**Product**

A fixed-wing drone that takes off and lands vertically on electric lift rotors and cruises on its wing behind a separate propeller (lift-plus-cruise).

**Who needs it and why**

We are a start-up offering survey and supply flights to sites with no runway. Trial customers are waiting, so the first units must fly within six months of the design's release. After that we need 40 a year.

**Flight**

- Payload: 15 kg, in a box of 200 x 170 x 200 mm, loaded from above.
- It must balance with or without the payload, with no ballast.
- Take-off mass: 100 kg at most.
- At least 3 hours in the air at 100 km/h, and 4 minutes of hover per flight.
- Gusts and turns: 3 g.
- Touch-down: three times its weight.

**Must fit**

- Lift supply: 88.8 V nominal, 16 kW in hover. Our chargers and test stand are sized for this.
- Lift propellers, which we stock: 40 inch, each with a 70 mm riser, four M5 on a 40 mm circle, 12 mm pilot.
- Cruise propeller, also stocked: 30 inch, six M5 on a 34 mm circle, 10 mm pilot.
- We fit the propellers on site.

**Handling**

- Parking space: 6.5 m wide, 4.1 m long.
- For the van, no piece may exceed 4.0 x 1.2 x 1.2 m.
- Two people with hand tools rig it in 30 minutes.
- It stands on grass, with every propeller at least 100 mm clear of the ground at full mass.
- The lift rotors and the cruise drive can each be shut off alone, from outside.

**Environment**

- Outdoors, strong sun, light rain.

**Design reasoning**

## What 100 kg asks for

I size at the limit: 981 N, or 245 N per rotor with four.

- **Hover:** a 40-inch disc has 0.81 m². Ideal power is 245^1.5 / √(2 × 1.225 × 0.81) = 2.7 kW. At 65% rotor efficiency the shaft needs 4.2 kW.
- **Cruise:** at a lift-to-drag ratio of 10 and 70% propeller efficiency, 98 N × 28 m/s / 0.7 = 3.9 kW.
- **Wing:** 3.7 m² at a lift coefficient of 1.4 stalls at 18 m/s, well under the 28 m/s cruise.

## Keeping five discs and one payload apart

Two booms, 925 mm from the centre line, carry a rotor at each end. The lift discs end 417 mm from the centre, and the cruise disc at 381 mm. The rear discs stay about 130 mm behind the wing.

The tank lies near the middle of the rotor pattern, so burning fuel hardly moves the balance. The payload sits just ahead, then the batteries, then the engine.

| Choice | Taken | Alternative, and why it loses |
|---|---|---|
| Cruise energy | Petrol twin, 9 kg of fuel | Batteries: 3.9 kW × 3 h / 0.85 = 14 kWh, some 76 kg at 0.18 kWh/kg |
| Tail | On the fuselage | On the booms: each grows by 1.3 m and 1 kg, and removing a boom disturbs the tail |
| Lift drive | Slim motor with 3:1 bevel head | Direct drive: 26 N m from a 25 mm stack at 30 kPa shear needs a 150 mm rotor, dragged through hours of cruise |
| Shell | Formed sheet on a wooden frame | Carbon sandwich: lighter, but moulds and hand lay-up for some 35 skins delay the first units |

## Turning a 40-inch rotor from a flat pod

The motor lies along the boom, and its bevel head turns the power upright in a pod 98 mm across and 50 mm thick. The pod is cast in two halves, so motor and head go in as one unit. The casting carries thrust and heat.

| Axis | Needed | Available |
|---|---|---|
| Lift rotor | 14.8 N m (4.2 kW at 2,700 rpm) | 13 N m rated, 26 peak |
| Cruise | 3.9 kW | 8 kW; 12 N m at 6,500 rpm |
| Aileron, 20° | 2.9 N m | 5 rated, 8 peak |
| Elevator, 30° | 1.4 N m | 3.5 rated, 4.5 peak |
| Rudder, 25° | 2.6 N m | 5 rated, 8 peak |

Surface torques are 480 Pa × area × chord × a hinge coefficient of 0.25 to 0.35. Equal arms on servo and horn pass the torque on 1:1. At full mass, hover overloads the lift motors by 14%, for minutes only, but with some 30% more heat in the windings. This stays open: before release their maker must confirm 14.8 N m for 4 minutes, or a stronger motor must go in.

Peak torque gives about 430 N per rotor, 1.75 times the weight in all. Ball bearings in the head take that thrust.

## Booms and wing joint

A boom is 82.55 x 1.2 mm aluminium tube. Just ahead of its front doubler, 430 N × 894 mm / 6,150 mm³ = 63 MPa. The doubler backs the front clamp and the 32 mm connector hole.

Each boom hangs in two clamps 443 mm apart. Their tongues stand between twin ribs.

A 60 x 3 mm carbon joiner crosses the fuselage. At 3 g its root carries 1,340 N × 1.23 m = 1,650 N m, or 226 MPa. Further out, the 40 x 1.5 mm spar sees 583 N m / 1,683 mm³ = 346 MPa. That is the wing's most loaded section.

If only the front rotors pull, the 20 mm pin behind the joiner takes 430 × 1,098 / 212 = 2.2 kN. The root rib therefore has no lightening between joiner and pin.

## A frame that sets its own shape

Ten plywood frames are threaded on four spruce longerons and, behind these, on a glass-fibre conduit. Notches in keel and stringers set the frames and ribs, which suits small batches.

| Pieces | Material | Process, and what it asks |
|---|---|---|
| Body, wing and tail skins | ASA, 1 to 2 mm | Formed over male tools, routed; halves without undercuts |
| Frames, ribs, floors, decks | Birch plywood, 3 to 9 mm | Laser-cut; flat, with notches |
| Longerons, keel, stringers | Spruce | Sawn or laser-cut along the grain |
| Hatch lips, servo bays, strut socket, tail tips | PA12 | Powder-printed; no tools for many odd shapes |
| Pods | Aluminium A356 | Investment-cast; bores drilled in a jig |
| Clamps; hubs | Aluminium 6061-T6 | Milled; turned |
| Hinges, horns | Aluminium 6061-T6 | Laser-cut |
| Legs | Aluminium 7075-T6 | Laser-cut, bent soft at 60 mm radius, then hardened |
| Tail strut | 42CrMo4 tube | Bent, flattened, hardened |
| Tank | HDPE | Rotation-moulded |
| Spars, wing joiner | Carbon tube | Bought |

Engine, motors, controllers, servos, batteries and avionics are bought.

## Legs

Each leg is 9.53 mm plate, bolted to a channel across the belly. At touch-down a foot takes 1,471 N. At the outer bolt holes, 297 mm inboard of it, stress is 437 N m / 951 mm³ = 460 MPa, against about 500 MPa yield.

The craft stands 6.8° nose-high. The cruise propeller clears the ground by 169 mm unloaded, and about 145 mm once the legs have sprung.

## Current, fuel and leads

Two 44.4 V, 22 Ah packs in series feed a 250 A slow fuse, a contactor and two bus bars. A resistor precharges the bus before the contactor closes. Floating connectors join the circuits as wings and booms go on. Tail leads have their own conduit, away from the power leads.

Fuel runs from the tank through a normally closed valve and a pump to the engine. A steel shield covers the firewall, and baffles keep cylinder heat off the plastic cowl.

## Assembly and service

1. Thread and bond the frame; add tank, wing seats, fin post and engine.
2. Close the four fuselage sides; fit legs, rudder and tailplanes.
3. Build the wings on their spars; slide them on the joiner and bolt them through the main hatch.
4. Clamp on the booms; load power deck and packs; close the hatches.

Servos come out on flush trays, and the tank through the main hatch once the wing joiner is drawn out. The power deck slides back into the payload bay. A surface comes off once its pushrod and hinge screws are out.

## Check against the brief

| Target | Verdict |
|---|---|
| 15 kg payload | Met: floor at 37 MPa at 3 g, against about 65 MPa for birch plywood with its face grain laid crosswise |
| Payload box | Met: bay 254 x 238 mm; hatch more than 190 mm clear above it |
| Balance | To be tested: estimated at 27% of chord loaded and 36% empty, neutral point near 50% |
| 100 kg | To be tested: the 65 kg dry budget gives 89 kg, but a first sum of pieces gives about 75 kg dry, so 99 kg |
| 88.8 V | Met: 2 × 44.4 V in series |
| 16 kW hover | Missed at 100 kg: about 19 kW; 16 kW holds only near 89 kg. A carbon sandwich shell, with glass fibre round the satellite receiver and radios so as not to screen them, might just take off the 10 kg, which a weighed sample panel must confirm, but its moulds delay the first units: before release I must know whether to change to it, or whether your chargers and test stand can take 19 kW |
| 4 min hover | To be tested: 80% of 22 Ah at 216 A gives 4.9 min |
| 3 h at 100 km/h | To be tested: about 5 h at 450 g/kWh |
| 3 g | To be tested: outer spar at 346 MPa |
| Touch-down | To be tested: legs have 9% in hand. On one foot, the beam's bolts press the plywood at 67 MPa, about its limit: both frames need 6 mm plywood doublers there, with M6x30 screws in place of M6x22, which would halve it but aren't in the model yet |
| Parking space | Met: 5.86 x 3.73 m, with the lift propellers turned crosswise |
| Van | Met: longest piece 3.5 m; fuselage 0.90 m wide with the wing joiner drawn out, 0.98 m high |
| 30 min rigging | To be tested: 30 screws with the main hatch's, 18 of them at the booms, and 22 more for the propellers |
| Propeller fits | Met: lift hubs with four M5 on 40 mm and a 12 mm pilot; engine flange with six M5 on 34 mm and a 10 mm pilot |
| 100 mm clearance | Met: about 145 mm |
| Separate shut-off | Met: one outside switch each for lift and ignition |
| Sun and rain | To be tested: hatches are sealed, but the lift motors are open and draw outside air; if spray harms them, they need coated windings and sealed bearings. White paint shields the ASA, but how much the bonded skins swell in hot sun must be measured |
| First units in six months | To be tested: pod and tank tools take longest |
| 40 a year | To be tested: bonding hours decide |

Three more weak spots remain. Losing one lift rotor in hover loses the craft, which could fall on someone. Whenever the rotors carry weight, in hover and on the way to and from wing flight, the autopilot therefore keeps the craft below 30 m and below an airspeed of 22 m/s, 1.2 times the stall, and above ground that is clear of people, crew included. Once a rotor fails, it stops them all and the engine, and holds the elevators up and the rudder hard over, so that the craft drops instead of gliding. A fall from 30 m takes 2.5 s, in which 22 m/s carries it 55 m. The wing may stretch that, so the clear ground reaches twice as far, 110 m to every side of the flight path, and 5 m further for each m/s of wind. Before release, these settings and that distance must be tried out over empty ground. The bevel gears need a life test. The shell pays for its quick start with some 10 kg. The model still has the formed sheet shell, not the carbon sandwich.

design.py (build123d, millimetres) builds the pieces and their assembly, and ends with product, the parts list, where each made piece names the folder of its shop programs. Its other words: bodies: what moves as one, the first standing still; joins: how the copies of a body hold; joints: a tree, each at 0 in the pose drawn; loops: pins that close a linkage; cables: drawn only; order: each copy with the way it comes from, and how far; show: about six seconds of the product at work; carries: the load of its use; yearly: how many are made in a year; spec: the ratings, loads, sizes and flows of such a product; drives: what moves each axis; tools: tool points with their payload; balances: it walks, flies, swims or balances. Part 1 of 5:

FILE: design.py
"""Sizes are in the craft's own frame: x forward from the lifting eyes, y to the left, z up from the booms. Handed pieces are
drawn for the left side (hand = 1) and mirrored. The craft stands nose-high on two legs and a tail strut."""
import math
from bisect import bisect
from collections import defaultdict, namedtuple
from functools import cache, partial

from build123d import *


# ---- Stock and bond lines
PLY3, PLY4, PLY6, PLY9 = 3, 4, 6, 9  # birch aircraft plywood
SHEET = 3.04  # aluminium and copper sheet
BOND = 0.15  # bond line between a skin and what lies in it
SEAM = 0.09  # each skin stops so far short of its parting plane
LEAD_IN = 0.5
PLINTH = 5  # a forming body runs so far past its parting plane
HULL_SKIN, WING_SKIN, TAIL_SKIN, FLAP_SKIN = 2.0, 1.1, 1.0, 1.0

# ---- Fuselage and fin. Rows: x, half width, keel, widest line, ridge, half thickness of the fin, fullness of the top
HULL = [
    (-2470, 18, -84, -20, 678, 16, 30),
    (-2400, 22, -85, -20, 678, 21, 26),
    (-2300, 29, -86, -20, 677, 29, 19),
    (-2220, 34, -87, -20, 672, 34, 11),
    (-2160, 38, -88, -21, 652, 37, 6.5),
    (-2110, 41, -88, -21, 598, 38, 4.4),
    (-2050, 45, -89, -22, 500, 38, 3.4),
    (-1950, 50, -91, -23, 333, 37, 2.8),
    (-1860, 55, -93, -24, 192, 38, 2.5),
    (-1790, 59, -95, -25, 113, 46, 2.3),
    (-1720, 63, -99, -26, 65, 58, 2.5),
    (-1650, 68, -103, -28, 49, 68, 3),
    (-1400, 86, -127, -36, 54, 86, 3),
    (-1000, 123, -176, -46, 84, 123, 3),
    (-600, 163, -221, -46, 132, 163, 3),
    (-250, 195, -260, -40, 182, 195, 3),
    (0, 207, -284, -42, 200, 207, 3),
    (250, 206, -304, -60, 184, 206, 3),
    (500, 191, -315, -89, 137, 191, 3),
    (690, 170, -311, -113, 87, 170, 3),
    (900, 134, -296, -140, 19, 134, 3)]
HULL_ANGLES = (-90, -72, -54, -36, -21, -9, 0, 8, 16, 24, 33, 44, 55, 65, 73, 80, 85, 90)  # points of a section
FIN_START, FIN_TAPER, FIN_BLEND = -1650, 0.3, 75  # where the fin rises, how much it thins to its top, height of its root blend
HULL_JOINT = -585  # front and rear sides meet behind the wing, since the router takes 2500
COWL_JOINT, NOSE, NOSE_ROUND = 693, 870, 45
Hatch = namedtuple("Hatch", "rear z length slope rise dip corner plan_corner")  # the sill is an arch, which is cut off level where it dips at its ends
MAIN_HATCH = Hatch(-300, 148, 750, -2.6, 39, 12, 10, 38)
REAR_HATCH = Hatch(-925, 59, 326, 6, -2.5, 3.5, 10, 26)
HATCH_GAP = 0.6
Lip = namedtuple("Lip", "rear front screw_x screw_angle reach")  # angles round the section; negative ones lie on the keel
LIP_WALL, LIP_BOSS = 3, 9
SPLICE = 25  # a ring laps the hull's joint by so much each way
SILL, SILL_SCREW = (9, 10), (139, 68)  # under a hatch's long edges: how far it reaches under hull and hatch; x and angle of the main hatch's middle screws
SEAL, SEAL_ROOM = (1.5, 8.5, 1.5), 1.05  # foam tape under a hatch's rim: from and to how far inside the opening, thickness
BACKBONE = (9, 10)  # width and depth of the keel and the spines, which back the seam between left and right side
DRAINS, DRAIN = (-930, -250, 408), (-84, 6)  # x in the belly; angle, diameter

# ---- Frames. Windows: y, z, width, height, on both sides
Frame = namedtuple("Frame", "x thick windows")
TAIL_FRAME = Frame(-2086, PLY4, [(0, 45, 36, 90), (0, 240, 30, 100)])
RINGS = [Frame(-1750, PLY3, [(0, 15, 50, 50)]),
         Frame(-1350, PLY3, [(0, 10, 100, 48), (0, -82, 100, 52)]),
         Frame(-945, PLY4, [(0, 28, 150, 62), (0, -100, 160, 92)])]
BAY_FRAME = Frame(HULL_JOINT, PLY4, [(0, 50, 190, 100), (0, -103, 190, 112), (132, -60, 26, 26)])
REAR_WING_FRAME = Frame(-262, PLY6, [(0, 85, 230, 105), (0, -80, 240, 170), (155, -60, 30, 30), (0, -215, 130, 40)])
FRONT_WING_FRAME = Frame(153.9, PLY6, [(0, 92, 210, 110), (0, -60, 240, 130), (0, -210, 200, 36), (160, -60, 30, 30), (150, 91, 32, 32)])  # its sill is the payload's rear stop
FRONT_FRAME = Frame(420, PLY6, [(0, -64, 242, 210), (0, 44, 242, 120), (155, -60, 30, 30), (0, -245, 190, 76)])  # the packs and the power deck slide through it
FIREWALL = Frame(688.5, PLY9, [(0, -8, 176, 110), (0, -135, 46, 46), (108, -125, 44, 70), (0, -246, 170, 66)])
SHIELD, SHIELD_INSET, GROMMET, GROMMETS = 0.38, 6, (26, 2, 20, 9.4, 8), [(-140, -60), (140, -60)]  # grommet: flange, its thickness, outside, length, bore
LONGERON, LOWER_LONGERON, UPPER_LONGERON = 12, (85, -178), (132, 1)
CONDUIT, CONDUIT_Z, CONDUIT_X = (16, 14), -35, (-2090, -935)
FIN_RIBS = (330, 540)
FLOOR_Z, FLOOR_WIDTH, SIDE_STOP = -168, 250, (260, 26)
TENON, TENON_Y = 30, 60

# ---- Wing, in its own frame: x forward from the root's trailing edge. Rows: y, trailing edge, leading edge, thickness
Panel = namedtuple("Panel", "rows camber edge skin")  # edge: thickness at the trailing edge, above (1) and below (-1)
WING = Panel([(0, 0, 730, 110), (960, 0, 730, 110), (2930, 160, 596, 66)], 0.04, {1: 0.7, -1: 1.1}, WING_SKIN)  # NACA 4415
WING_ORIGIN, INCIDENCE = (-538, 0, 43), 3
ROOT_Y, WING_END = 225, 2720  # the tip has skins of its own, since the router takes 2500
Tip = namedtuple("Tip", "start end sweep")  # where its rounding starts and ends, and how far its leading edge sweeps back
WING_TIP, TIP_LAST = Tip(2844, 2930, 270), 80  # a tip's ellipse ends at this angle
FAIRING = [(95, 20), (120, 13), (150, 7), (180, 3), (205, 0.9), (225, 0), (250, -0.7)]  # y, growth of the wing's root into the hull
FAIRING_EDGE, FAIRING_BLEND = 3.5, 6
Tube = namedtuple("Tube", "d bore x z start end")  # carbon tubes
SLEEVE = Tube(64, 60.2, 511, 27, ROOT_Y + 0.5, 1250)
OUTER_SPAR = Tube(40, 37, 452, 19, 890, 2723)
REAR_SPAR = Tube(20, 17, 299, 24, 205, 1462)  # its inner end is the incidence pin
JOINER = Tube(60, 54, SLEEVE.x, SLEEVE.z, -725, 725)
CENTRE_SLEEVE = SLEEVE._replace(start=ROOT_Y - 40, end=ROOT_Y)  # one in each fairing rib, so that the tank lifts out between them
TUBE_NOSE = (15, 15, 10, 2)  # leads the joiner and the incidence pin into their holes: length, taper angle, spigot, wall
WING_RIBS = [(229.5, PLY9), (450, PLY3), (675, PLY3), (897, PLY6), (953, PLY6), (1245, PLY6), (1458, PLY3), (1780, PLY3), (2100, PLY3), (2420, PLY3), (WING_END, PLY6)]
SKIN_JOINT = WING_RIBS[5][0]  # so thin a sheet can't be drawn so deep in one length, so the upper skin is joined over a heavy rib and the stringers
# Stringers: x, and the ribs at which the upper and the lower one end. Their notches set the ribs' stations and angles
WING_STRINGERS = [(631, 8, 8), (569, 11, 11), (507, 11, 11), (445, 11, 11), (383, 11, 9), (321, 10, 9), (259, 8, 8), (197, 7, 7), (135, 7, 7)]
STRINGER, STRINGER_DEPTH, HALF_LAP, RIB_RIM = 3, {1: 12, -1: 8}, 3, 15
NOSE_STRIP, NOSE_STRIPS = (1, 8), {"inner": (235, 957), "outer": (963, 2715)}  # backs the leading edge's seam: thickness, depth; from y to y
PITOT_AT, PITOT = (538, 1805), (18, 25, 60, 170)  # under each wing: its sensor's diameter and height, mast, tube
WING_LOCKS = [(590, 52.7), (360, 26)]  # x, z of the two M6 bolts
PLUG_AT, PLUG_SIZE = (655, 14), (44, 26)
SERVO_WAY = (400, 22)
EYE_X, EYE_Y, EYE_BLOCK, EYE_RELIEF = 558, 206.3, (546, 604, 25.4), (8.5, 3.5)
Eye = namedtuple("Eye", "width height thick hole collar collar_length thread shank threaded")
LIFTING_EYE = Eye(31, 27, 10, 11, 14, 19, 8, 16, 14)

# ---- Tailplane
TAIL = Panel([(0, -2445, -1889, 53), (876, -2445, -2106, 37)], 0, {1: 0.6, -1: 0.6}, TAIL_SKIN)
TAIL_Z, TAIL_END = 138, 828
TAIL_TIP = Tip(TAIL_END + 4, 876, 70)  # it is a cap, as are the rudder's ends, with a bonded seam
TAIL_JOINER = Tube(25.4, 23, -2110, 0, -450, 450)
TAIL_SLEEVE = Tube(28, 25.6, TAIL_JOINER.x, 0, 86, 523)
TAIL_PIN = Tube(8, 5, -2220, 0, -80, 80)
TAIL_RIBS = [(46, PLY4), (300, PLY3), (520, PLY3), (TAIL_END, PLY6)]
TAIL_STRINGERS, TAIL_STRINGER_DEPTH = [(-2055, 3, 3), (-2140, 4, 4), (-2212, 4, 4)], 7
TAIL_WAY, TAIL_MOUNT, TAIL_PLUG = -2165, (-2234, -2088, 38), (13.8, 20)
TAIL_LOCK_Y, LOCK_BLOCK = 71, 22
TAIL_LOCK = Eye(18, 20, 6, 6, 9, 5, 5, 42, 8)

# ---- Control surfaces, each in a frame on its hinge: y along the axis, x forward, the horn toward -z
Servo = namedtuple("Servo", "length width ears ear hx hy hole up down axis boss spline arm_z screw pilot reach arm")
LARGE_SERVO = Servo(66, 30, 83, 4, 75, 17.8, 5.5, 15, 41, 16.5, 18, 8, 22, (4.2, 13), 3.3, 108, 46)  # reach: hinge to shaft
SMALL_SERVO = Servo(40.4, 20, 54.5, 2.5, 49.5, 10, 4.4, 10, 26.7, 10.1, 13, 6, 15, (2.9, 9.5), 2.3, 74, 32)
SERVO_POST, SERVO_SOCKET = 10, (6, 10, 7)
TRAY_GAP, TRAY_FLANGE, TRAY_FLOOR, TRAY_RIM = 0.5, HULL_SKIN + BOND, 3.2, (4, 11)  # a servo's tray: its rim ahead and behind, and at the sides
BAY_RIM, BAY_DEPTH, BAY_WALL, BAY_BOSS = 8, 5, 2.5, 11  # the frame that takes the tray
Flap = namedtuple("Flap", "length nose chord seam web hinges ribs horn servo travel")  # hinges: station, and the side of the bush's flange
AILERON = Flap(1346, (25, 20.5), (145, 122), 9.5, 32, ((126, 1), (388, -1), (890, 1), (1205, -1)), (2, 717.9, 724.1, 1344), 721, LARGE_SERVO, 20)
ELEVATOR = Flap(790, (12, 12), (107, 107), 7, 19, ((94, 0), (396, 1), (729, -1)), (788,), 150, SMALL_SERVO, 30)
RUDDER = Flap(775, (24, 12.5), (190, 114), 10.5, 32, ((120, 1), (307, 1), (490, -1), (676, -1)), (), 295, LARGE_SERVO, 25)
AILERON_Y, ELEVATOR_Y, ELEVATOR_SKIN = 1467, 36, (0, ELEVATOR.length)
RUDDER_FOOT, RUDDER_RAKE, RUDDER_SKIN = (-2323, 0, -88), 8.9, (55, 735)
AILERON_RELIEF = 2.5  # the lower skin ends so much further forward, to clear the aileron's nose
ELEVATOR_RELIEF = 125  # the inner end is cut back so far to clear the rudder
DROOP = {"left aileron": 20, "right aileron": 5, "left elevator": 30, "right elevator": 4, "rudder": 0}
FLAP_EDGE, HINGE_ROD, HINGE_SLOT, HINGE_PLATE, HINGE_TONGUE, BUSH = 0.6, (8, 5), 7, 4.76, 11, (10, 4.5, 15, 1)  # bush: outside, length, flange, flange thickness
HINGE_BLOCK, HINGE_SCREW, HINGE_ACCESS = (12, 14, 17), 2.5, 6  # ahead of the web, a cross screw holds each tongue in a block
FIN_SLOT = (40, 7)
FIN_HOLES = [(-2291, 280), (-2280, 259), (-2227, 282), (-2231, 260), (-2208, 222), (-2282, 204), (-2236, 296)]
LINK_BALL, LINK_LENGTH, LINK_THREAD = (7.9, 6), 21, 8  # M3 ball link

# ---- Booms and lift units
BOOM_Y, BOOM_Z, BOOM_D, BOOM_WALL = 925, -3, 82.55, 1.2
ROTOR_X = (1069, -1176)
POD_NECK, POD_R, POD_HALF, POD_ROUND, POD_SPIGOT, POD_SCREW = 171, 49, 25, 20, 70, 30
POD_WALL, POD_FLOOR = 1.6, 2.4  # of a pod, and of its head under the gearing
POD_JOINT, POD_INLETS = ([(x, y) for x in (-44, -100) for y in (-25, 25)], 8), ((-78, -124, -153), 26)  # screws that join its halves, and their grip; cooling air
POD_WEB, POD_SHOULDER = 6, 5  # the web from each boss of the joint to the side wall, and the wall between neck and spigot
POD_GUSSET = 12  # from each front web of the lower half to the head's wall, for the rotor's rolling moment
POD_PLAY, POD_LAND = 0.55, 10  # the spigot bears on four lands, over which the thin tube springs
NECK = (76, 58, 48, 25)  # width, height at the boom and at the head, corner
# The pods are too flat for an outrunner of 26 N m, so each holds a slim motor with a 3:1 bevel head
# Its case-hardened gears have 45 and 15 teeth of module 1.75; a fan on the motor draws air in under the neck and blows it out under the boom
GEAR_R, GEAR_HALF, GEAR_BOLTS, GEAR_PILOT, FLANGE_Z, MOTOR_R, MOTOR_X = 44, 20, 48, (32, 3), 16.5, 30, (-290, -180)
MOTOR_AIR, OUTPUT_SHAFT = (42, 6, 11), (20, -18, 8)  # air ways: circle, count, bore; shaft: diameter, and from where to where its bearings lie
HUB_R, HUB_GAP, HUB_BOLTS, PROP_BOLTS, HUB_PILOT, HUB_SEAT = 26, 1, 26, 40, 12, 4
# A 40 inch propeller goes on the hub's four M5 with its own 70 mm riser, which lifts its blades 50 clear of the boom; both are off
ESC_SIZE, ESC_X, ESC_SCREWS, AIR_OUTLETS = (130, 56), -560, 90, ((-310, -350, -390, -430), 22)
SADDLE_X, SADDLE_THICK, SADDLE_RING, SADDLE_EAR, SADDLE_BOLT = (70, -373), 32, 5, 62, (8, 55)
TONGUE, TONGUE_TOP, TONGUE_BOLT, CLAMP_GAP, CAP_EAR, SADDLE_NUT, PIN_PLAIN = 49.8, 75, (8.5, 63), 0.5, 10, 16, 18
TONGUE_HOLES = ([(-13.5, 50), (13.5, 50)], 14)  # they lighten it
BOOM_WAY_X, WAY, BOOM_PLUG = 117, 32, (13, 4.7, 18)  # connector from wing to boom: depth in the boom, collar, socket
BOOM_KEY = (8, 5, 8)  # the plug's key lies inboard, so that a boom seats on its own side only: offset, diameter, height
DOUBLER_D, DOUBLER_BORE, DOUBLERS = 80, 77.7, {"Front": (45, 175), "Rear": (-398, -348)}  # bonded in the boom under the saddles and round the connector

# ---- Legs
PITCH = 6.8
LEG_X, LEG_TOP, LEG_PLATE, LEG_WIDTH, LEG_ANGLE, LEG_BEND = 195, -306, 9.53, (76, 50), 53, 60
LEG_ROOT, LEG_FLANGE, LEG_SLANT, LEG_TOE, TOE_ROUND = 3, 90, 282, 30, 20
LEG_BOLTS = [(dx, y) for dx in (-25, 25) for y in (14, 84)]
BEAM, BEAM_TOP, BEAM_BOLT = (76.2, 31.75, 4.76, 200), -240, (68, -258)  # channel: width, height, wall, length
SPACER_D, SHOE, SHOE_CROWN = 14, 7, 60
STRUT_D, STRUT_TOP, STRUT_ANGLE, STRUT_BEND, STRUT_TURN, STRUT_TOE, STRUT_FLAT, STRUT_PIN = 12.7, (-2212, -21), 45, 30, 62, 52, 30, 25
STRUT_WALL, STRUT_SOCKET, STRUT_ACCESS = 2.4, (12, 16), 9  # the socket's left face and its boss; the hole to its screw
SOCKET_WALL, SOCKET_WEB, SOCKET_BOX = 2, 4, (-2256, -2208)  # the strut's socket: its middle wall, and the cross webs and ends of its box
SOCKET_CHEEK = (1.5, -73, -27)  # the box's cheek on each side of the hull: thickness, lowest and highest z

# ---- Engine, tank, batteries and avionics
THRUST_Z, ENGINE_BOLTS, ENGINE_MOUNT, EXHAUST = -135, 42, (25, 20, 6, 18), (770, 62, -250)  # mount: diameter, height, thread, stud
STACK, STACK_THREAD, STACK_HOLE = (22.225, 16.225, 115), (20, 1, 22, 18.5, 2), (4, 8)  # tube: outside, bore, length; thread: size, pitch, length, relief and its width
DRIVE_X, DRIVE_R, DRIVE_PILOT, DRIVE_BOLT_CIRCLE, PROP_WASHER = 208, 27, 10, 34, 4  # the engine's flange, six M5
CYLINDER_X, CYLINDER_STAGGER, CYLINDER_HEAD, HEAD_SCREWS = 76, 7, 118, 44
# A baffle leads the air through a cylinder's fins, and keeps its heat and the silencer's from the cowl. Legs: length, and the fold that ends it
BAFFLE, BAFFLE_BEND, BAFFLE_LEGS, BAFFLE_TOP, BAFFLE_HOLES = (102, 0.61), 1, [(73, 90), (108, 30), (61, 60), (55, 0)], 38, (20, 27)
TANK_X, TANK, TANK_WALL, TANK_ROUND, TANK_NECK = -45, (340, 190, 205), 2.5, 22, (-105, 44, 24, 30)  # neck: x, diameter, height, bore
VENT_AT, NIPPLE = (-226, -82), (16, 1.5, 5.9, 16, 3)  # the tank breathes overboard, through the belly's right side
FILLER_AT, FILLER = (-190, -18), (20, 1.5, 13.8, 22, 6)  # the fuelling valve on the left side fills and empties the tank
VALVE_AT, VALVE = (160, -5), (30, 24, 40)  # y and z of the shut-off valve on the rear wing frame
PUMP_AT, PUMP = (178, -5), (36, 30, 60)  # y and z of the injection's pump on the front wing frame
FUEL_FOOT, FUEL_PORTS = 50, 16  # pitch of the screws and of the nipples of valve and pump
PACK, PACK_X, PACK_SOCKET, STRAP = (237, 116, 173), 552, (20, 130, 13), (25, 1.2)  # socket: y, z, diameter
PACK_PLUG, PACK_LOOP = (14, 16, 12), (20, 105, 12)  # angled plug: depth, width, pin; pull loop: from and to what height, how far it stands off
# Each pack lies between a side stop and its neighbour, under a rail's foam strip, and the door's pads press it against the cleat
RAIL, RAIL_GAP, RAIL_PAD, DOOR_PAD = (88, 2.5), 6, (240, 15, 8), (25, 25, 80)  # rail: inner edge, wall
DOOR, DOOR_SCREWS, DOOR_TONGUES = [(110, FLOOR_Z), (110, 35), (88, 50), (88, 100), (58, 132)], [(-40, 119), (40, 119)], (-60, 60)  # its outline's left half
PAYLOAD_STRAPS, PAYLOAD_SOCKET_AT, PAYLOAD_SOCKET = (205, 360), (155, -115), (19, 2, 15.8, 16, 0)
CLEAT, TANK_STOP, TANK_STOP_Y = (6, 200), (25, 26), 70
POWER_DECK, POWER_DECK_Z, AVIONICS_DECK_Z, DECK_WIDTH = (250, 190), 26, -20, 210
CONTACTOR_AT, FUSE_AT, MONITOR_AT, BUS_X, BUS, INSULATOR = (535, 5), (499, -66), (484, 70), (590, 640), (20, 150), (20, 20, 6, 14)
SMALL_FUSE_AT, RESISTOR_AT, RELAY_AT = (462, -32), (462, -6), (462, 26)  # precharge
PILOT_AT, PILOT_PLATE, DAMPER = (-696, 52), (124, 80), (15, 15, 4, 10)
BOARD_AT, BOARD, BOARD_HOLES, STANDOFF = (-702, -52), (130, 80, 1.6), [(x, y) for x in (-60, 0, 60) for y in (-35, 35)], 8
GNSS_AT, RADIO_AT, RECEIVER_AT, SMALL_PACK_AT, DECK_WAY = (-880, 55), (-802, 72), (-802, 25), (-850, -68), (-850, -10)
Toggle = namedtuple("Toggle", "x angle body bush nut")  # on the left side: behind the wing, under it, and at the nose for whoever starts the engine
SWITCHES = {"Master switch": Toggle(-690, -18, (30, 16, 22), 12, (14, 2.4)), "Arming switch": Toggle(-500, -18, (13, 8, 14), 6, (8, 1.6)),
            "Ignition switch": Toggle(560, -2, (13, 8, 14), 6, (8, 1.6))}
SMALL_PACK, BOARD_STANDOFF = (140, 45, 26), (5.5, STANDOFF, 3, 10)
SOCKETS = {"battery": (-56, -18), "switch": (-56, -2), "left elevator": (-50, 26), "right elevator": (-50, 16), "rudder": (-50, 7), "autopilot": (14, 27),
           "left wing": (58, 15), "right wing": (58, -15), "engine": (36, -31), "contactor": (-18, -31), "ignition": (14, -31), "valve": (34, 15), "payload": (32, 4)}  # on the servo board

X, Y, Z = Vector(1, 0, 0), Vector(0, 1, 0), Vector(0, 0, 1)
UP = (Align.CENTER, Align.CENTER, Align.MIN)
DOWN = (Align.CENTER, Align.CENTER, Align.MAX)


# ================================================================ Lines and surfaces

def sin(a):
    return math.sin(math.radians(a))


def cos(a):
    return math.cos(math.radians(a))


def tan(a):
    return math.tan(math.radians(a))


def steps(a, b, count):
    return [a + (b - a) * k / count for k in range(count + 1)]


def corners(dx, dy):
    return [(i * dx / 2, j * dy / 2) for i in (-1, 1) for j in (-1, 1)]


def about(centre, offsets):
    return [(centre[0] + x, centre[1] + y) for x, y in offsets]


def circle_of(d, count, start=45):
    return [(d / 2 * cos(start + 360 * k / count), d / 2 * sin(start + 360 * k / count)) for k in range(count)]


def straight(rows, x):
    """The row at x, on straight lines between the given rows."""
    k = min(max(bisect([r[0] for r in rows], x) - 1, 0), len(rows) - 2)
    t = (x - rows[k][0]) / (rows[k + 1][0] - rows[k][0])
    return [a + (b - a) * t for a, b in zip(rows[k][1:], rows[k + 1][1:])]


def faired(rows, x):
    """The row at x, on smooth curves that never overshoot the given rows."""
    k = min(max(bisect([r[0] for r in rows], x) - 1, 0), len(rows) - 2)

    def rate(i, c):
        p, q = [(rows[j + 1][c] - rows[j][c]) / (rows[j + 1][0] - rows[j][0]) for j in (max(i - 1, 0), min(i, len(rows) - 2))]
        return 2 * p * q / (p + q) if p * q > 0 else 0

    h = rows[k + 1][0] - rows[k][0]
    t = (x - rows[k][0]) / h
    return [(1 - t) ** 2 * ((1 + 2 * t) * rows[k][c] + t * h * rate(k, c)) + t * t * ((3 - 2 * t) * rows[k + 1][c] + (t - 1) * h * rate(k + 1, c)) for c in range(1, len(rows[0]))]


def inset(surface, axis, u, v, depth, margin=0):
    """The point at v of the section u, moved in its plane to lie depth under the surface; margin: half a plate's thickness."""
    inward = axis.cross(surface(u, v + 1e-3) - surface(u, v - 1e-3)).normalized()
    slope = (surface(u + 0.5, v) - surface(u - 0.5, v)).dot(inward)
    return surface(u, v) + inward * (depth * math.hypot(1, slope) + margin * abs(slope))


def curve(point, values):
    """A spline through point(v) for the given values."""
    ways = [(point(v + 2e-3) - point(v - 2e-3)) / 4e-3 for v in (values[0], values[-1])]
    return Edge.make_spline([point(v) for v in values], ways, parameters=list(values), scale=False)


def closed(edges, *points):
    """The edges, closed by straight lines through the points."""
    ring = [edges[-1] @ 1, *map(Vector, points), edges[0] @ 0]
    return Wire([*edges, *(Edge.make_line(a, b) for a, b in zip(ring, ring[1:]))])


def on_plinth(edge, down, floor):
    """An arch, closed by splayed legs that reach to floor along the direction down."""
    a, b = edge @ 0, edge @ 1
    across = ((b - a) - down * (b - a).dot(down)).normalized()
    feet = [p + down * (floor - p.dot(down)) + across * way * 0.15 * (floor - p.dot(down)) for p, way in ((b, 1), (a, -1))]
    return closed([edge], *feet)


def handed(shape, hand):
    return shape if hand > 0 else shape.mirror(Plane.XZ)


def spot(at, z_dir=Z, x_dir=None):
    return Plane(origin=at, x_dir=x_dir, z_dir=z_dir).location


def point_in(frame, *p):
    return (frame * Pos(*p)).position


def way_in(frame, *d):
    return point_in(frame, *d) - frame.position


def plate(outline, thick):
    """A flat piece, half its thickness to each side of the outline."""
    with BuildPart() as piece:
        extrude(outline, thick / 2, both=True)
    return piece.part


def window(width, height, radius=25):
    """A rounded opening in the current sketch."""
    if width == height:
        Circle(width / 2, mode=Mode.SUBTRACT)
    else:
        RectangleRounded(width, height, min(radius, 0.45 * min(width, height)), mode=Mode.SUBTRACT)


def holes(places, d):
    """Round holes in the current sketch."""
    with Locations(*places):
        Circle(d / 2, mode=Mode.SUBTRACT)


def drill_point(d, depth):
    """A drilled hole in the current part, with the drill's cone under its depth."""
    Hole(d / 2, depth)
    with Locations((0, 0, -depth)):
        Cone(0, d / 2, 0.3 * d, align=DOWN, mode=Mode.SUBTRACT)


def lead_in(d, size=LEAD_IN, beyond=0):
    """A chamfer at the mouth of a bore in the current part."""
    with Locations((0, 0, beyond)):
        Cone(d / 2, d / 2 + size + beyond, size + beyond, align=DOWN, mode=Mode.SUBTRACT)


def trimmed_skin(outside, inside, start, end, cuts, hand=1):
    """A skin that is formed along z: what lies between two bodies, above the parting and from y = start to end, less its cut-outs."""
    with BuildPart() as skin:
        add(outside)
        with Locations((0, (start + end) / 2, SEAM)):
            Box(6000, end - start, 200, align=UP, mode=Mode.INTERSECT)
        add(inside, mode=Mode.SUBTRACT)
        if cuts:
            extrude(cuts, 200, both=True, mode=Mode.SUBTRACT)
    return handed(skin.part, hand)


# ---- The hull

def hull_point(x, a):
    """The hull's outside at x; a runs from the keel (-90) over the left side to the ridge (90), and on down the right side."""
    half, keel, mid, ridge, fin, full = faired(HULL, x)
    if sin(a) <= 0:
        y, z = half * math.sqrt(max(1 + sin(a) ** 3, 0)), mid + (mid - keel) * sin(a)
    else:
        rise = (mid - keel) * sin(a) + (ridge + keel - 2 * mid) * sin(a) ** 2
        taper = FIN_TAPER * min(max((FIN_START - x) / 300, 0), 1) * rise / 700
        y, z = (fin * (1 - taper) + (half - fin) / (1 + (rise / FIN_BLEND) ** 3)) * math.sqrt(max(1 - (rise / (ridge - mid)) ** full, 0)), mid + rise
    return Vector(x, math.copysign(y, cos(a)), z)


def hull_normal(x, a):
    return (hull_point(x, a + 0.01) - hull_point(x, a - 0.01)).cross(hull_point(x + 0.5, a) - hull_point(x - 0.5, a)).normalized()


def hull_under(x, depth, a, margin=0):
    """The point of the section x that lies depth under the outside; on the fin's steep leading edge, it belongs to a section further forward."""
    p = inset(hull_point, X, x, a, depth, margin)
    if x < FIN_START and depth and not margin and sin(a) > 0:
        ahead = x
        for _ in range(2):
            ahead = x + depth * hull_normal(ahead, a).X
        p = hull_point(ahead, a) - hull_normal(ahead, a) * depth
    return Vector(x, p.Y, p.Z)


def hull_half(x, z, depth=0):
    """Half the width at x, z of what lies depth under the hull's outside."""
    low, high = -90, 90
    for _ in range(24):
        low, high = ((low + high) / 2, high) if hull_under(x, depth, (low + high) / 2).Z < z else (low, (low + high) / 2)
    return hull_under(x, depth, low).Y


def hull_height(x, y, depth, way):
    """The z at x, y of what lies depth under the hull's ridge (1) or keel (-1)."""
    low, high = 0, 90
    for _ in range(24):
        low, high = ((low + high) / 2, high) if hull_under(x, depth, way * (low + high) / 2).Y > y else (low, (low + high) / 2)
    return hull_under(x, depth, way * low).Z


def hull_seat(x, a, depth=0):
    """A place on the hull whose z points out of it."""
    out = hull_normal(x, a)
    return spot(hull_point(x, a) - out * depth, out, X - out * out.X)


def hull_side(x, depth, margin=0):
    return curve(partial(hull_under, x, depth, margin=margin), HULL_ANGLES)


def hull_ring(x, depth, margin=0):
    side = hull_side(x, depth, margin)
    return Wire([side, side.mirror(Plane.XZ)])


@cache
def hull_body(front, depth):
    """The left half of the hull ahead of its joint or behind it, with the wing's root fairing."""
    if front:
        stations = steps(HULL_JOINT - 48, COWL_JOINT + 48, 28)
    else:
        stations = [*steps(HULL[0][0], -2236, 6), *steps(-2206, TAIL_FRAME.x, 5), *steps(-2055, -1600, 12), -1545, -1475, *steps(-1390, -770, 8), *steps(-705, HULL_JOINT + 30, 3)]
    with BuildPart() as body:
        add(Solid.make_loft([on_plinth(hull_side(x, depth), -Y, PLINTH) for x in stations]))
        if front:
            add(fairing_body(depth))
            with Locations((0, ROOT_Y + 4, 0)):
                Box(2000, 100, 2000, align=(Align.CENTER, Align.MIN, Align.CENTER), mode=Mode.SUBTRACT)
            flank = body.faces().filter_by(GeomType.BSPLINE).sort_by(SortBy.AREA)[-1]
            fillet(flank.inner_wires()[0].edges(), FAIRING_BLEND + depth)
    return body.part


@cache
def cowl_body(depth):
    first = 11  # the hull's taper, at which the nose's rounding starts
    rings = [hull_ring(x, depth) for x in steps(COWL_JOINT - 12, NOSE - 22, 6)]
    for a in steps(first, 86, 6):
        ring = hull_ring(NOSE, (NOSE_ROUND * cos(first) - (NOSE_ROUND - depth) * cos(a)) * cos(first))
        rings.append(Pos((NOSE_ROUND - depth) * sin(a) - NOSE_ROUND * sin(first), 0, 0) * ring)
    return Solid.make_loft(rings)


def hatch_frame(hatch):
    return Pos(hatch.rear, 0, hatch.z) * Rot(0, -hatch.slope, 0)


@cache
def deck_body(hatch, depth, reach=42):
    """The hull's top round a hatch, down to the angle reach, in the hatch's frame."""
    stations = steps(hatch.rear - 30, hatch.rear + hatch.length + 30, round(hatch.length / 40))
    floor = [hatch.z + (x - hatch.rear) * tan(hatch.slope) - 65 - 5 * (42 - reach) for x in stations]
    return hatch_frame(hatch).inverse() * Solid.make_loft([on_plinth(curve(partial(hull_under, x, depth), steps(reach, 180 - reach, 12)), -Z, -z) for x, z in zip(stations, floor)])


def sill(hatch):
    return Edge.make_three_point_arc(*zip(steps(0, hatch.length, 2), (-hatch.dip, hatch.rise, -hatch.dip)))


# ---- Wing and tailplane

def foil_point(panel, y, t, row=None):
    """A panel's outside at y; t runs from the trailing edge below (-1) round the nose (0) to the trailing edge above (1)."""
    rear, front, thick = row or straight(panel.rows, y)
    u, side = t * t, 1 if t > 0 else -1
    half = 5 * thick * (0.2969 * abs(t) - 0.126 * u - 0.3516 * u ** 2 + 0.2843 * u ** 3 - 0.1036 * u ** 4) + panel.edge[side] * u
    return Vector(front - u * (front - rear), y, panel.camber * (front - rear) * 4 * u * (1 - u) * (1.3 - 0.6 * u) + side * half)


def skin_seat(x, y):
    """A place on the wing's underside whose z points into the wing."""
    at, ahead, outboard = [Vector(x + dx, y + dy, foil_z(WING, x + dx, y + dy, -1) - BOND / 3) for dx, dy in ((0, 0), (1, 0), (0, 1))]
    return spot(at, (ahead - at).cross(outboard - at).normalized(), (ahead - at).normalized())


def foil_under(panel, y, depth, t):
    return inset(partial(foil_point, panel), -Y, y, t, depth)


def foil_z(panel, x, y, side, depth=0):
    """The height at x, y of the upper (1) or lower (-1) side, depth under it."""
    rear, front, _ = straight(panel.rows, y)
    t = side * math.sqrt((front - x) / (front - rear))
    way = foil_point(panel, y, t + 1e-3) - foil_point(panel, y, t - 1e-3)
    return foil_point(panel, y, t).Z - side * depth * math.hypot(1, way.Z / way.X)


@cache
def panel_body(panel_name, side, depth):
    """The upper half of a panel, or the lower half turned up."""
    panel, start, end = {"wing": (WING, ROOT_Y, WING_END), "tail": (TAIL, 20, TAIL_END)}[panel_name]

    def section(y):
        def point(t):
            p = foil_under(panel, y, depth, side * t)
            return Vector(p.X, y, side * p.Z)
        return on_plinth(curve(point, steps(0, 1.01, 12)), -Z, PLINTH)

    return Solid.make_loft([section(y) for y in (start - 12, *(r[0] for r in panel.rows[1:-1]), end + 12)], ruled=True)


def fairing_point(y, t):
    grow, = faired(FAIRING, y)
    rear, front, thick = WING.rows[0][1:]
    blunt = WING._replace(edge={1: FAIRING_EDGE, -1: FAIRING_EDGE})
    return inset(lambda u, v: foil_point(blunt, y, v, (rear - 1.5 * grow + FAIRING_EDGE, front, thick)), -Y, y, t, -grow)


@cache
def fairing_body(depth):
    def section(y):
        side = curve(lambda t: inset(fairing_point, -Y, y, t, depth), steps(-1, 1, 20))
        a, b = side @ 1, side @ 0
        return Wire([side, Edge.make_bezier(a, a + (side % 1) * 0.56 * (a - b).length, b - (side % 0) * 0.56 * (a - b).length, b)])

    return WING_FRAME * Solid.make_loft([section(y) for y in steps(FAIRING[0][0], FAIRING[-1][0], 5)])


def rib_face(panel, y):
    """What a panel's skins leave free at y, as a flat face."""
    def point(t):
        p = foil_under(panel, y, panel.skin + BOND, t)
        return Vector(p.X, p.Z)
    return Face(closed([curve(point, steps(-0.975, 0.975, 26))]))


def lightening(panel, y, rear, front, rim):
    """An opening in the current rib's sketch that follows the section."""
    ends = [(x, foil_z(panel, x, y, 1) - rim, foil_z(panel, x, y, -1) + rim) for x in (rear, front)]
    with BuildSketch() as opening:
        Polygon(*[(x, low) for x, _, low in ends], *[(x, high) for x, high, _ in ends[::-1]], align=None)
        fillet(opening.vertices(), 0.4 * min(front - rear, *(high - low for _, high, low in ends)))
    add(opening.sketch, mode=Mode.SUBTRACT)


def stringer_ends(panel, side, k):
    """A stringer's x, and the ribs from its first to its last."""
    stringers, ribs = (WING_STRINGERS, WING_RIBS) if panel is WING else (TAIL_STRINGERS, TAIL_RIBS)
    return stringers[k][0], ribs[:stringers[k][side]]


def stringer_edge(panel, side, x, y, inner=False):
    """The height of a stringer's edge at the skin, or of its inner edge."""
    depth = STRINGER_DEPTH[side] if panel is WING else TAIL_STRINGER_DEPTH
    return side * (min(side * foil_z(panel, x + way * STRINGER / 2, y, side, panel.skin + BOND) for way in (-1, 1)) - depth * inner)


def stringer_notches(panel, y):
    """In the current rib's sketch, for the stringers that pass it."""
    for k in range(len(WING_STRINGERS if panel is WING else TAIL_STRINGERS)):
        for side in (1, -1):
            x, ribs = stringer_ends(panel, side, k)
            if ribs[0][0] < y < ribs[-1][0]:
                with Locations((x, stringer_edge(panel, side, x, y, True) + side * (HALF_LAP - 0.1 + 15))):
                    Rectangle(STRINGER + 0.2, 30, mode=Mode.SUBTRACT)


def nose_frame(which):
    """In the wing's frame: y along the leading edge and z forward, from the middle of a nose strip's back."""
    a, b = [Vector(straight(WING.rows, y)[1] - NOSE_STRIP[1], y) for y in NOSE_STRIPS[which]]
    return spot((a + b) / 2, (b - a).cross(Z), -Z)


@cache
def nose_body(which, depth):
    """The wing's nose round a strip, in the strip's frame."""
    (start, end), way = NOSE_STRIPS[which], way_in(nose_frame(which), *Y)

    def section(y, beyond):
        arch = on_plinth(curve(partial(foil_under, WING, y, WING_SKIN + BOND + depth), steps(-0.15, 0.15, 10)), -X, 20 - straight(WING.rows, y)[1])
        return Pos(way * beyond) * arch

    return nose_frame(which).inverse() * Solid.make_loft([section(start, -12), section(end, 12)], ruled=True)


def tip_point(panel, tip, y, t):
    """The outside of a tip: straight up to its start, then a quarter ellipse that is cut off just before its pole."""
    rear, front, thick = straight(panel.rows, y)
    full = math.sqrt(1 - (max(y - tip.start, 0) / (tip.end - tip.start) * sin(TIP_LAST)) ** 2)
    return foil_point(panel._replace(camber=panel.camber * full), y, t, (rear, front - tip.sweep * (1 - full), thick * full))


def tip_under(panel, tip, y, depth, t):
    """The point of the section y that lies depth under the tip's outside, which belongs to a section further out."""
    surface, outer = partial(tip_point, panel, tip), y
    for _ in range(4):
        out = (surface(outer + 0.05, t) - surface(outer - 0.05, t)).cross(surface(outer, t + 1e-3) - surface(outer, t - 1e-3)).normalized()
        p, outer = surface(outer, t) - out * depth, y + depth * out.Y
    return Vector(p.X, y, p.Z)


def tip_loft(section, start, tip, depth):
    """A tip's body from the sections at start and along its rounding."""
    bowed = Solid.make_loft([section(tip.start + (tip.end - depth - tip.start) * sin(a) / sin(TIP_LAST)) for a in steps(0, TIP_LAST, 8)])
    return Solid.make_loft([section(start), section(tip.start)], ruled=True).fuse(bowed) if start < tip.start else bowed


@cache
def tip_body(side, depth):
    """The upper half of the wing's tip, or the lower half turned up; its end leans in for draft."""
    def section(y):
        def point(t):
            p = tip_under(WING, WING_TIP, y, depth, side * t)
            return Vector(p.X, y, side * p.Z)
        return on_plinth(curve(point, steps(0, 1.01, 14)), -Z, PLINTH)

    return tip_loft(section, WING_END - 12, WING_TIP, depth).split(Plane(origin=(0, WING_TIP.end - depth - 0.4, 0), z_dir=(0, 1, 0.1)), Keep.BOTTOM)


# ---- Control surfaces

def flap_at(flap, s):
    """Nose radius, chord behind the axis and half the wedge's angle at the station s."""
    r, chord = straight([(0, flap.nose[0], flap.chord[0]), (flap.length, flap.nose[1], flap.chord[1])], s)
    return r, chord, math.degrees(math.asin(r / math.hypot(chord, FLAP_EDGE)) - math.atan(FLAP_EDGE / chord))


def flap_z(flap, x, s, depth=0):
    r, _, wedge = flap_at(flap, s)
    return (r - depth + x * sin(wedge)) / cos(wedge)


def flap_outline(flap, s, depth, tail=0):
    """The section at s in the xy plane, depth under the outside, and tail short of the trailing edge."""
    r, chord, wedge = flap_at(flap, s)
    r, x = r - depth, tail - chord
    nose = Edge.make_three_point_arc((-r * sin(wedge), -r * cos(wedge)), (r, 0), (-r * sin(wedge), r * cos(wedge)))
    return closed([nose], (x, flap_z(flap, x, s, depth)), (x, -flap_z(flap, x, s, depth)))


def flap_solid(flap, start, end, depth, tail=0):
    return Solid.make_loft([Plane.XZ.offset(-s) * flap_outline(flap, s, depth, tail) for s in (start, end)], ruled=True)


@cache
def flap_body(flap, start, end, depth):
    """The upper half of a control surface."""
    def section(s):
        r, chord, wedge = flap_at(flap, s)
        r, x = r - depth, -chord - 8
        nose = Edge.make_three_point_arc((r, s, 0), (r * cos(45), s, r * sin(45)), (-r * sin(wedge), s, r * cos(wedge)))
        return closed([nose], (x, s, flap_z(flap, x, s, depth)), (x - 1, s, -PLINTH), (r + 1, s, -PLINTH))

    return Solid.make_loft([section(start - 10), section(end + 10)], ruled=True)


def flap_rib_stations(flap):
    """A rib lies at each open end, and beside the flange of each hinge bush."""
    return sorted([*flap.ribs, *(s + way * (HINGE_PLATE / 2 + BUSH[3] + 0.3 + PLY3 / 2) for s, way in flap.hinges if way)])


def servo_place(flap):
    """In the hinge's frame: the servo's shaft lies along the hinge, and its arm in line with the horn."""
    return spot((flap.servo.reach, flap.horn + flap.servo.arm_z, 0), -Y, X)


def servo_way(flap):
    """The opening through which a servo goes in: its middle in the hinge's frame, its length and its width."""
    servo = flap.servo
    rear, front = servo.reach + servo.axis - (servo.length + servo.ears) / 2 - 4, servo.reach + 0.76 * servo.arm
    inner, outer = flap.horn - 8, flap.horn + servo.arm_z + servo.down + 3
    return Vector((rear + front) / 2, (inner + outer) / 2), front - rear, outer - inner


def tray_outline(flap, grow=0, rim=TRAY_RIM):
    middle, length, width = servo_way(flap)
    with BuildSketch() as outline:
        with Locations(middle):
            RectangleRounded(length + 2 * (rim[0] + grow), width + 2 * (rim[1] + grow), 4 + grow)
    return outline.sketch


def aileron_axis(y, chord):
    x = straight(WING.rows, y)[0] + chord
    return Vector(x, y, (foil_z(WING, x, y, 1) + foil_z(WING, x, y, -1)) / 2)


# ---- Frames in which the pieces lie
WING_FRAME = Pos(WING_ORIGIN) * Rot(0, -INCIDENCE, 0)
TAIL_PLANE = Pos(0, 0, TAIL_Z)
AILERON_ROOT = aileron_axis(AILERON_Y, AILERON.chord[0])
AILERON_WAY = (aileron_axis(AILERON_Y + AILERON.length, AILERON.chord[1]) - AILERON_ROOT).normalized()
AILERON_HINGE = spot(AILERON_ROOT, AILERON_WAY.cross(Z).cross(AILERON_WAY), AILERON_WAY.cross(Z))  # in the wing's frame
AILERON_CAMBER = math.degrees(math.asin(AILERON_ROOT.Z / AILERON.chord[0]))  # its neutral angle follows the wing's camber
ELEVATOR_HINGE = Pos(TAIL.rows[0][1] + ELEVATOR.chord[0], ELEVATOR_Y, 0)  # in the tailplane's frame
PITOT_SEAT = skin_seat(*PITOT_AT)  # in the wing's frame
RUDDER_HINGE = spot(RUDDER_FOOT, -Y, (cos(RUDDER_RAKE), 0, sin(RUDDER_RAKE)))

LEG_MID = LEG_BEND + LEG_PLATE / 2
FOOT_Y = LEG_ROOT + LEG_FLANGE + 2 * LEG_MID * sin(LEG_ANGLE) + LEG_SLANT * cos(LEG_ANGLE)
FOOT_Z = LEG_TOP - LEG_PLATE - 2 * LEG_MID * (1 - cos(LEG_ANGLE)) - LEG_SLANT * sin(LEG_ANGLE)
STAND = SHOE_CROWN - LEG_X * sin(PITCH) - (FOOT_Z - SHOE + SHOE_CROWN) * cos(PITCH)
CRAFT = Pos(0, 0, STAND) * Rot(0, -PITCH, 0)
STRUT_FRAME = spot((STRUT_TOP[0], 0, STRUT_TOP[1]), (-sin(STRUT_ANGLE), 0, cos(STRUT_ANGLE)), (-cos(STRUT_ANGLE), 0, -sin(STRUT_ANGLE)))
STRUT_LENGTH = (point_in(CRAFT * STRUT_FRAME, 0, 0, STRUT_BEND).Z - STRUT_BEND - STRUT_D / 2) / sin(STRUT_ANGLE + PITCH)  # its heel stands on the floor
LEG_FRAME = Frame(LEG_X + BEAM[0] / 2 + PLY6 / 2, PLY6, [(0, -212, 200, 36)])
STRINGER_X = (BAY_FRAME.x - BAY_FRAME.thick / 2, FIREWALL.x + FIREWALL.thick / 2)
BOOM_X = (ROTOR_X[1] + POD_NECK, ROTOR_X[0] - POD_NECK)
PODS = [Pos(ROTOR_X[0], 0, 0), Pos(ROTOR_X[1], 0, 0) * Rot(0, 0, 180)]  # along a boom's axis
BOOM_AXIS = Pos(0, BOOM_Y, BOOM_Z)
SPACER_LENGTH = BEAM_TOP - BEAM[2] - LEG_TOP
ENGINE_FEET = about((0, THRUST_Z), corners(2 * ENGINE_BOLTS, 2 * ENGINE_BOLTS))
EYE_FOOT = WING_LOCKS[0][1] + EYE_BLOCK[2] / 2


def rear_of(frame):
    return frame.x - frame.thick / 2


def front_of(frame):
    return frame.x + frame.thick / 2


LIPS = [Lip(front_of(RINGS[2]), -898, -910, 66, 42), Lip(-630, HULL_JOINT + SPLICE, -618, 66, 42),
        Lip(-312, rear_of(REAR_WING_FRAME), -280, 67, 44), Lip(front_of(FRONT_FRAME), 462, 433, 68, 48),
        Lip(front_of(FIREWALL), 720, 708, 52, 44), Lip(front_of(FIREWALL), 720, 708, -52, -44)]  # under the hatches' ends and the cowl's rim
SILLS = {"rear": (REAR_HATCH, LIPS[0].front, LIPS[1].rear), "middle": (MAIN_HATCH, front_of(REAR_WING_FRAME), rear_of(FRONT_WING_FRAME)),
         "front": (MAIN_HATCH, front_of(FRONT_WING_FRAME), rear_of(FRONT_FRAME))}
BACKBONES = {"Keel": (-1, front_of(TAIL_FRAME), rear_of(FIREWALL)), "Rear spine": (1, front_of(RINGS[0]), rear_of(RINGS[2])),
             "Middle spine": (1, LIPS[1].front, LIPS[2].rear), "Front spine": (1, LIPS[3].front, rear_of(FIREWALL))}
FRAMES = {"Tail frame": TAIL_FRAME, "Rear ring": RINGS[0], "Middle ring": RINGS[1], "Front ring": RINGS[2], "Bay frame": BAY_FRAME, "Rear wing frame": REAR_WING_FRAME,
          "Front wing frame": FRONT_WING_FRAME, "Leg frame": LEG_FRAME, "Front frame": FRONT_FRAME, "Firewall": FIREWALL}
STRUT_SCREW = STRUT_FRAME * spot((STRUT_PIN, -STRUT_SOCKET[0], 0), -Y)  # its head lies on the left


@cache
def tray_seat(flap):
    panel, hinge = {AILERON: (WING, AILERON_HINGE), ELEVATOR: (TAIL, ELEVATOR_HINGE), RUDDER: (None, RUDDER_HINGE)}[flap]

    def skin(x, s):
        p = point_in(hinge, x, s, 0)
        return point_in(hinge.inverse(), *((p.X, p.Y, foil_z(panel, p.X, p.Y, -1)) if panel else (p.X, hull_half(p.X, p.Z), p.Z)))

    box = tray_outline(flap, BAY_RIM).bounding_box()
    a, b, c, d = [skin(*at) for at in about(tuple(box.center()), corners(box.size.X, box.size.Y))]
    inward = (d - a).cross(b - c).normalized()
    return spot((a + b + c + d) / 4, inward, X - inward * inward.X)


def tray_screws(flap):
    _, length, width = servo_way(flap)
    return [tray_seat(flap) * Pos(x, y) * Rot(180, 0, 0) for x, y in corners(length - 8, width + TRAY_RIM[1])]


def hinge_screws(flap):
    """The heads of the screws through the hinges' tongues, in the hinge's frame."""
    return [spot((flap.web + PLY4 + HINGE_BLOCK[0] / 2, s, -HINGE_BLOCK[2] / 2), -Z, X) for s, _ in flap.hinges]


def lip_screws(lip, depth=0):
    return [hull_seat(lip.screw_x, a, depth) for a in (lip.screw_angle, 180 - lip.screw_angle)]


# ================================================================ Fuselage

def hatch_opening(hatch):
    """The opening as seen from the side."""
    with BuildSketch() as opening:
        Rectangle(hatch.length, 130, align=(Align.MIN, Align.MIN))
        fillet(opening.vertices().group_by(Axis.Y)[0], hatch.corner)
        if hatch.rise > 0:
            add(Face(closed([sill(hatch)])), mode=Mode.SUBTRACT)
    return Pos(hatch.rear, hatch.z) * Rot(0, 0, hatch.slope) * opening.sketch


def rudder_side_view(x, s):
    p = point_in(RUDDER_HINGE, x, s, 0)
    return p.X, p.Z

def side_cuts(front, hand):
    """What is routed out of a fuselage side, as seen from the side."""
    with BuildSketch() as cuts:
        add(hatch_opening(MAIN_HATCH if front else REAR_HATCH))
        if not front:
            low, high = RUDDER.nose[0] + 2, RUDDER.nose[1] + 2.5  # the fin steps clear of the rudder's nose where it closes
            Polygon(*[rudder_side_view(*p) for p in ((-150, -40), (low, -40), (low, 14), (RUDDER.seam, 44), (RUDDER.seam, 715), (high, 760), (high, 820), (-150, 820))], align=None)
            with Locations((STRUT_TOP[0] - 66, -94)):
                RectangleRounded(64, 40, 8)  # where the strut leaves the keel
            if hand > 0:
                add(Pos(rudder_side_view(0, 0)) * Rot(0, 0, RUDDER_RAKE) * tray_outline(RUDDER, TRAY_GAP))
            else:
                with Locations(rudder_side_view(RUDDER.servo.reach, RUDDER.horn)):
                    SlotOverall(*FIN_SLOT, rotation=RUDDER_RAKE)
            for x, d in ((TAIL_JOINER.x, TAIL_JOINER.d + 1), (TAIL_PIN.x, TAIL_PIN.d + 1), (TAIL_WAY, 14)):
                with Locations((x, TAIL_Z)):
                    Circle(d / 2)
    return cuts.sketch


def side_holes(front, hand):
    """What is drilled in a side, as it lies on the left: place, diameter."""
    drains = [(hull_seat(x, DRAIN[0]), DRAIN[1]) for x in DRAINS if (x > HULL_JOINT) == front]
    switches = [(hull_seat(s.x, s.angle), s.bush + 0.2) for s in SWITCHES.values() if (s.x > HULL_JOINT) == front and hand > 0]
    if not front:
        screws = [(STRUT_SCREW.position, STRUT_ACCESS), *(((RUDDER_HINGE * screw).position, HINGE_ACCESS) for screw in hinge_screws(RUDDER))]
        square = [(p.X, p.Z, d) for p, d in screws] if hand > 0 else [(x, z, 4) for x, z in FIN_HOLES]
        return [*((spot((x, hull_half(x, z), z), Y), d) for x, z, d in square), *drains, *switches]
    eye = WING_FRAME * Pos(EYE_X, EYE_Y, foil_z(WING, EYE_X, ROOT_Y, 1) + 1)
    spacers = [(spot((LEG_X + dx, y, faired(HULL, LEG_X)[1] + y * y / 500), -Z), SPACER_D + 1) for dx, y in LEG_BOLTS]
    fuel = (hull_seat(*FILLER_AT), FILLER[2] + 0.2) if hand > 0 else (hull_seat(*VENT_AT), NIPPLE[2] + 0.1)
    return [(eye, LIFTING_EYE.collar + 1), *spacers, fuel, *drains, *switches]


def make_hull_side(front, hand):
    rear, nose = (HULL_JOINT + SEAM, COWL_JOINT - SEAM) if front else (HULL[0][0] + 10, HULL_JOINT - SEAM)
    with BuildPart() as side:
        add(hull_body(front, 0))
        with Locations(((rear + nose) / 2, (SEAM + ROOT_Y - 0.2) / 2, 0)):
            Box(nose - rear, ROOT_Y - 0.2 - SEAM, 2000, mode=Mode.INTERSECT)
        add(hull_body(front, HULL_SKIN), mode=Mode.SUBTRACT)
        extrude(Plane.XZ * side_cuts(front, hand), 300, both=True, mode=Mode.SUBTRACT)
        for place, d in side_holes(front, hand):
            with Locations(place):
                Cylinder(d / 2, 24, mode=Mode.SUBTRACT)
    return handed(side.part, hand)


def hatch_outline(hatch):
    """The hatch as seen from above: it clears the inner edge of its opening."""
    edge = [(p.X, point_in(hatch_frame(hatch), p.X, 0, p.Y)) for p in sill(hatch).positions(steps(0, 1, 10))]
    left = [Vector(min(max(x, HATCH_GAP), hatch.length - HATCH_GAP), hull_half(p.X, p.Z, HULL_SKIN) - HATCH_GAP) for x, p in edge]
    right = [Vector(p.X, -p.Y) for p in left[::-1]]
    with BuildSketch() as outline:
        with BuildLine():
            Spline(*right[::-1])
            Line(right[0], left[-1])
            Spline(*left[::-1])
            Line(left[0], right[-1])
        make_face()
        fillet(outline.vertices(), hatch.plan_corner)
    return outline.sketch


def cover_screws(cover, frame=Location()):
    middle = [hull_seat(SILL_SCREW[0], a) for a in (SILL_SCREW[1], 180 - SILL_SCREW[1])] * (cover == "main")
    return [frame.inverse() * p for p in (*(p for lip in {"rear": LIPS[:2], "main": LIPS[2:4], "cowl": LIPS[4:]}[cover] for p in lip_screws(lip)), *middle)]


def opening_half(hatch, along):
    """Half the clear width of a hatch's opening, so far from its rear end."""
    arch = sill(hatch).positions(steps(0, 1, 40))
    p = point_in(hatch_frame(hatch), along, 0, max(straight([(q.X, q.Y) for q in arch], along)[0], 0) + HATCH_GAP)
    return hull_half(p.X, p.Z, HULL_SKIN)


@cache
def opening_outline(hatch, within):
    """A line that lies within the opening's edge by so much, as seen from above in the hatch's frame."""
    left = [Vector(along, opening_half(hatch, along) - within) for along in steps(within, hatch.length - within, 2 * round(hatch.length / 110))]
    with BuildSketch() as outline:
        with BuildLine():
            for k in range(0, len(left) - 1, 2):
                ThreePointArc(*left[k:k + 3])
                ThreePointArc(*[(p.X, -p.Y) for p in left[k:k + 3]])
            for end in (left[0], left[-1]):
                Line(end, (end.X, -end.Y))
        make_face()
        ends = outline.vertices().sort_by(Axis.X)
        fillet(ends[:2] + ends[-2:], hatch.plan_corner - within)
    return outline.sketch


def under_hatch(hatch, outline, top, bottom):
    """What lies over an outline between two depths under the hull's outside, in the hatch's frame."""
    with BuildPart() as layer:
        add(deck_body(hatch, top, 34))
        extrude(Pos(0, 0, -40) * outline, 300, dir=Z, mode=Mode.INTERSECT)
        add(deck_body(hatch, bottom, 33), mode=Mode.SUBTRACT)
    return layer.part


@cache
def seal_rebate(hatch):
    """The room that lips and sills leave under a hatch for its seal."""
    return hatch_frame(hatch) * under_hatch(hatch, opening_outline(hatch, 0), 0, HULL_SKIN + SEAL_ROOM)


def make_seal(hatch):
    """Drawn as thick as it is sold; the hatch squeezes it."""
    floor = HULL_SKIN + SEAL_ROOM
    return under_hatch(hatch, opening_outline(hatch, SEAL[0]) - opening_outline(hatch, SEAL[1]), floor - SEAL[2], floor)


def screw_bosses(seats):
    """In the current lip or sill: each takes an M4 insert, and stops the cover on its seal."""
    with Locations(*[seat * Pos(0, 0, -HULL_SKIN - BOND - 0.1) for seat in seats]):
        Cylinder(6, LIP_BOSS, align=DOWN)
        Cylinder(5 / 2, 30, mode=Mode.SUBTRACT)


def sill_frame(which):
    """The long sills lie across the printer's bed."""
    return hatch_frame(SILLS[which][0]) * Rot(0, 0, 30)


def make_sill(which, hand):
    hatch, rear, front = SILLS[which]
    frame, seats = hatch_frame(hatch), [hull_seat(*SILL_SCREW)] * (rear < SILL_SCREW[0] < front)
    with BuildSketch() as band:
        left = [(along, opening_half(hatch, along)) for along in steps(rear - hatch.rear - 12, front - hatch.rear + 12, 10)]
        outer, inner = [[Vector(along, y + d) for along, y in left] for d in (SILL[0], -SILL[1])]
        add(Face(Wire([Edge.make_spline(inner), Edge.make_line(inner[-1], outer[-1]), Edge.make_spline(outer[::-1]), Edge.make_line(outer[0], inner[0])])))
        for seat in seats:
            at = (frame.inverse() * seat).position
            with Locations((at.X, (at.Y + opening_half(hatch, at.X) - 11) / 2)):
                RectangleRounded(20, opening_half(hatch, at.X) - at.Y + 11, 6)
    strip, rebate = frame * under_hatch(hatch, band.sketch, HULL_SKIN + BOND, HULL_SKIN + BOND + LIP_WALL), seal_rebate(hatch)
    with BuildPart() as rail:
        add(strip)
        with Locations(((rear + front) / 2, 0, 0)):
            Box(front - rear, 600, 600, mode=Mode.INTERSECT)
        add(rebate, mode=Mode.SUBTRACT)
        if seats:
            screw_bosses(seats)
    with BuildPart() as placed:
        add(sill_frame(which).inverse() * rail.part)
    return handed(placed.part, hand)


def make_hatch(hatch, cover):
    with BuildPart() as lid:
        add(deck_body(hatch, 0))
        extrude(Pos(0, 0, HATCH_GAP) * hatch_outline(hatch), 300, dir=Z, mode=Mode.INTERSECT)
        add(deck_body(hatch, HULL_SKIN), mode=Mode.SUBTRACT)
        with Locations(*cover_screws(cover, hatch_frame(hatch))):
            Cylinder(4.5 / 2, 12, mode=Mode.SUBTRACT)
    return lid.part
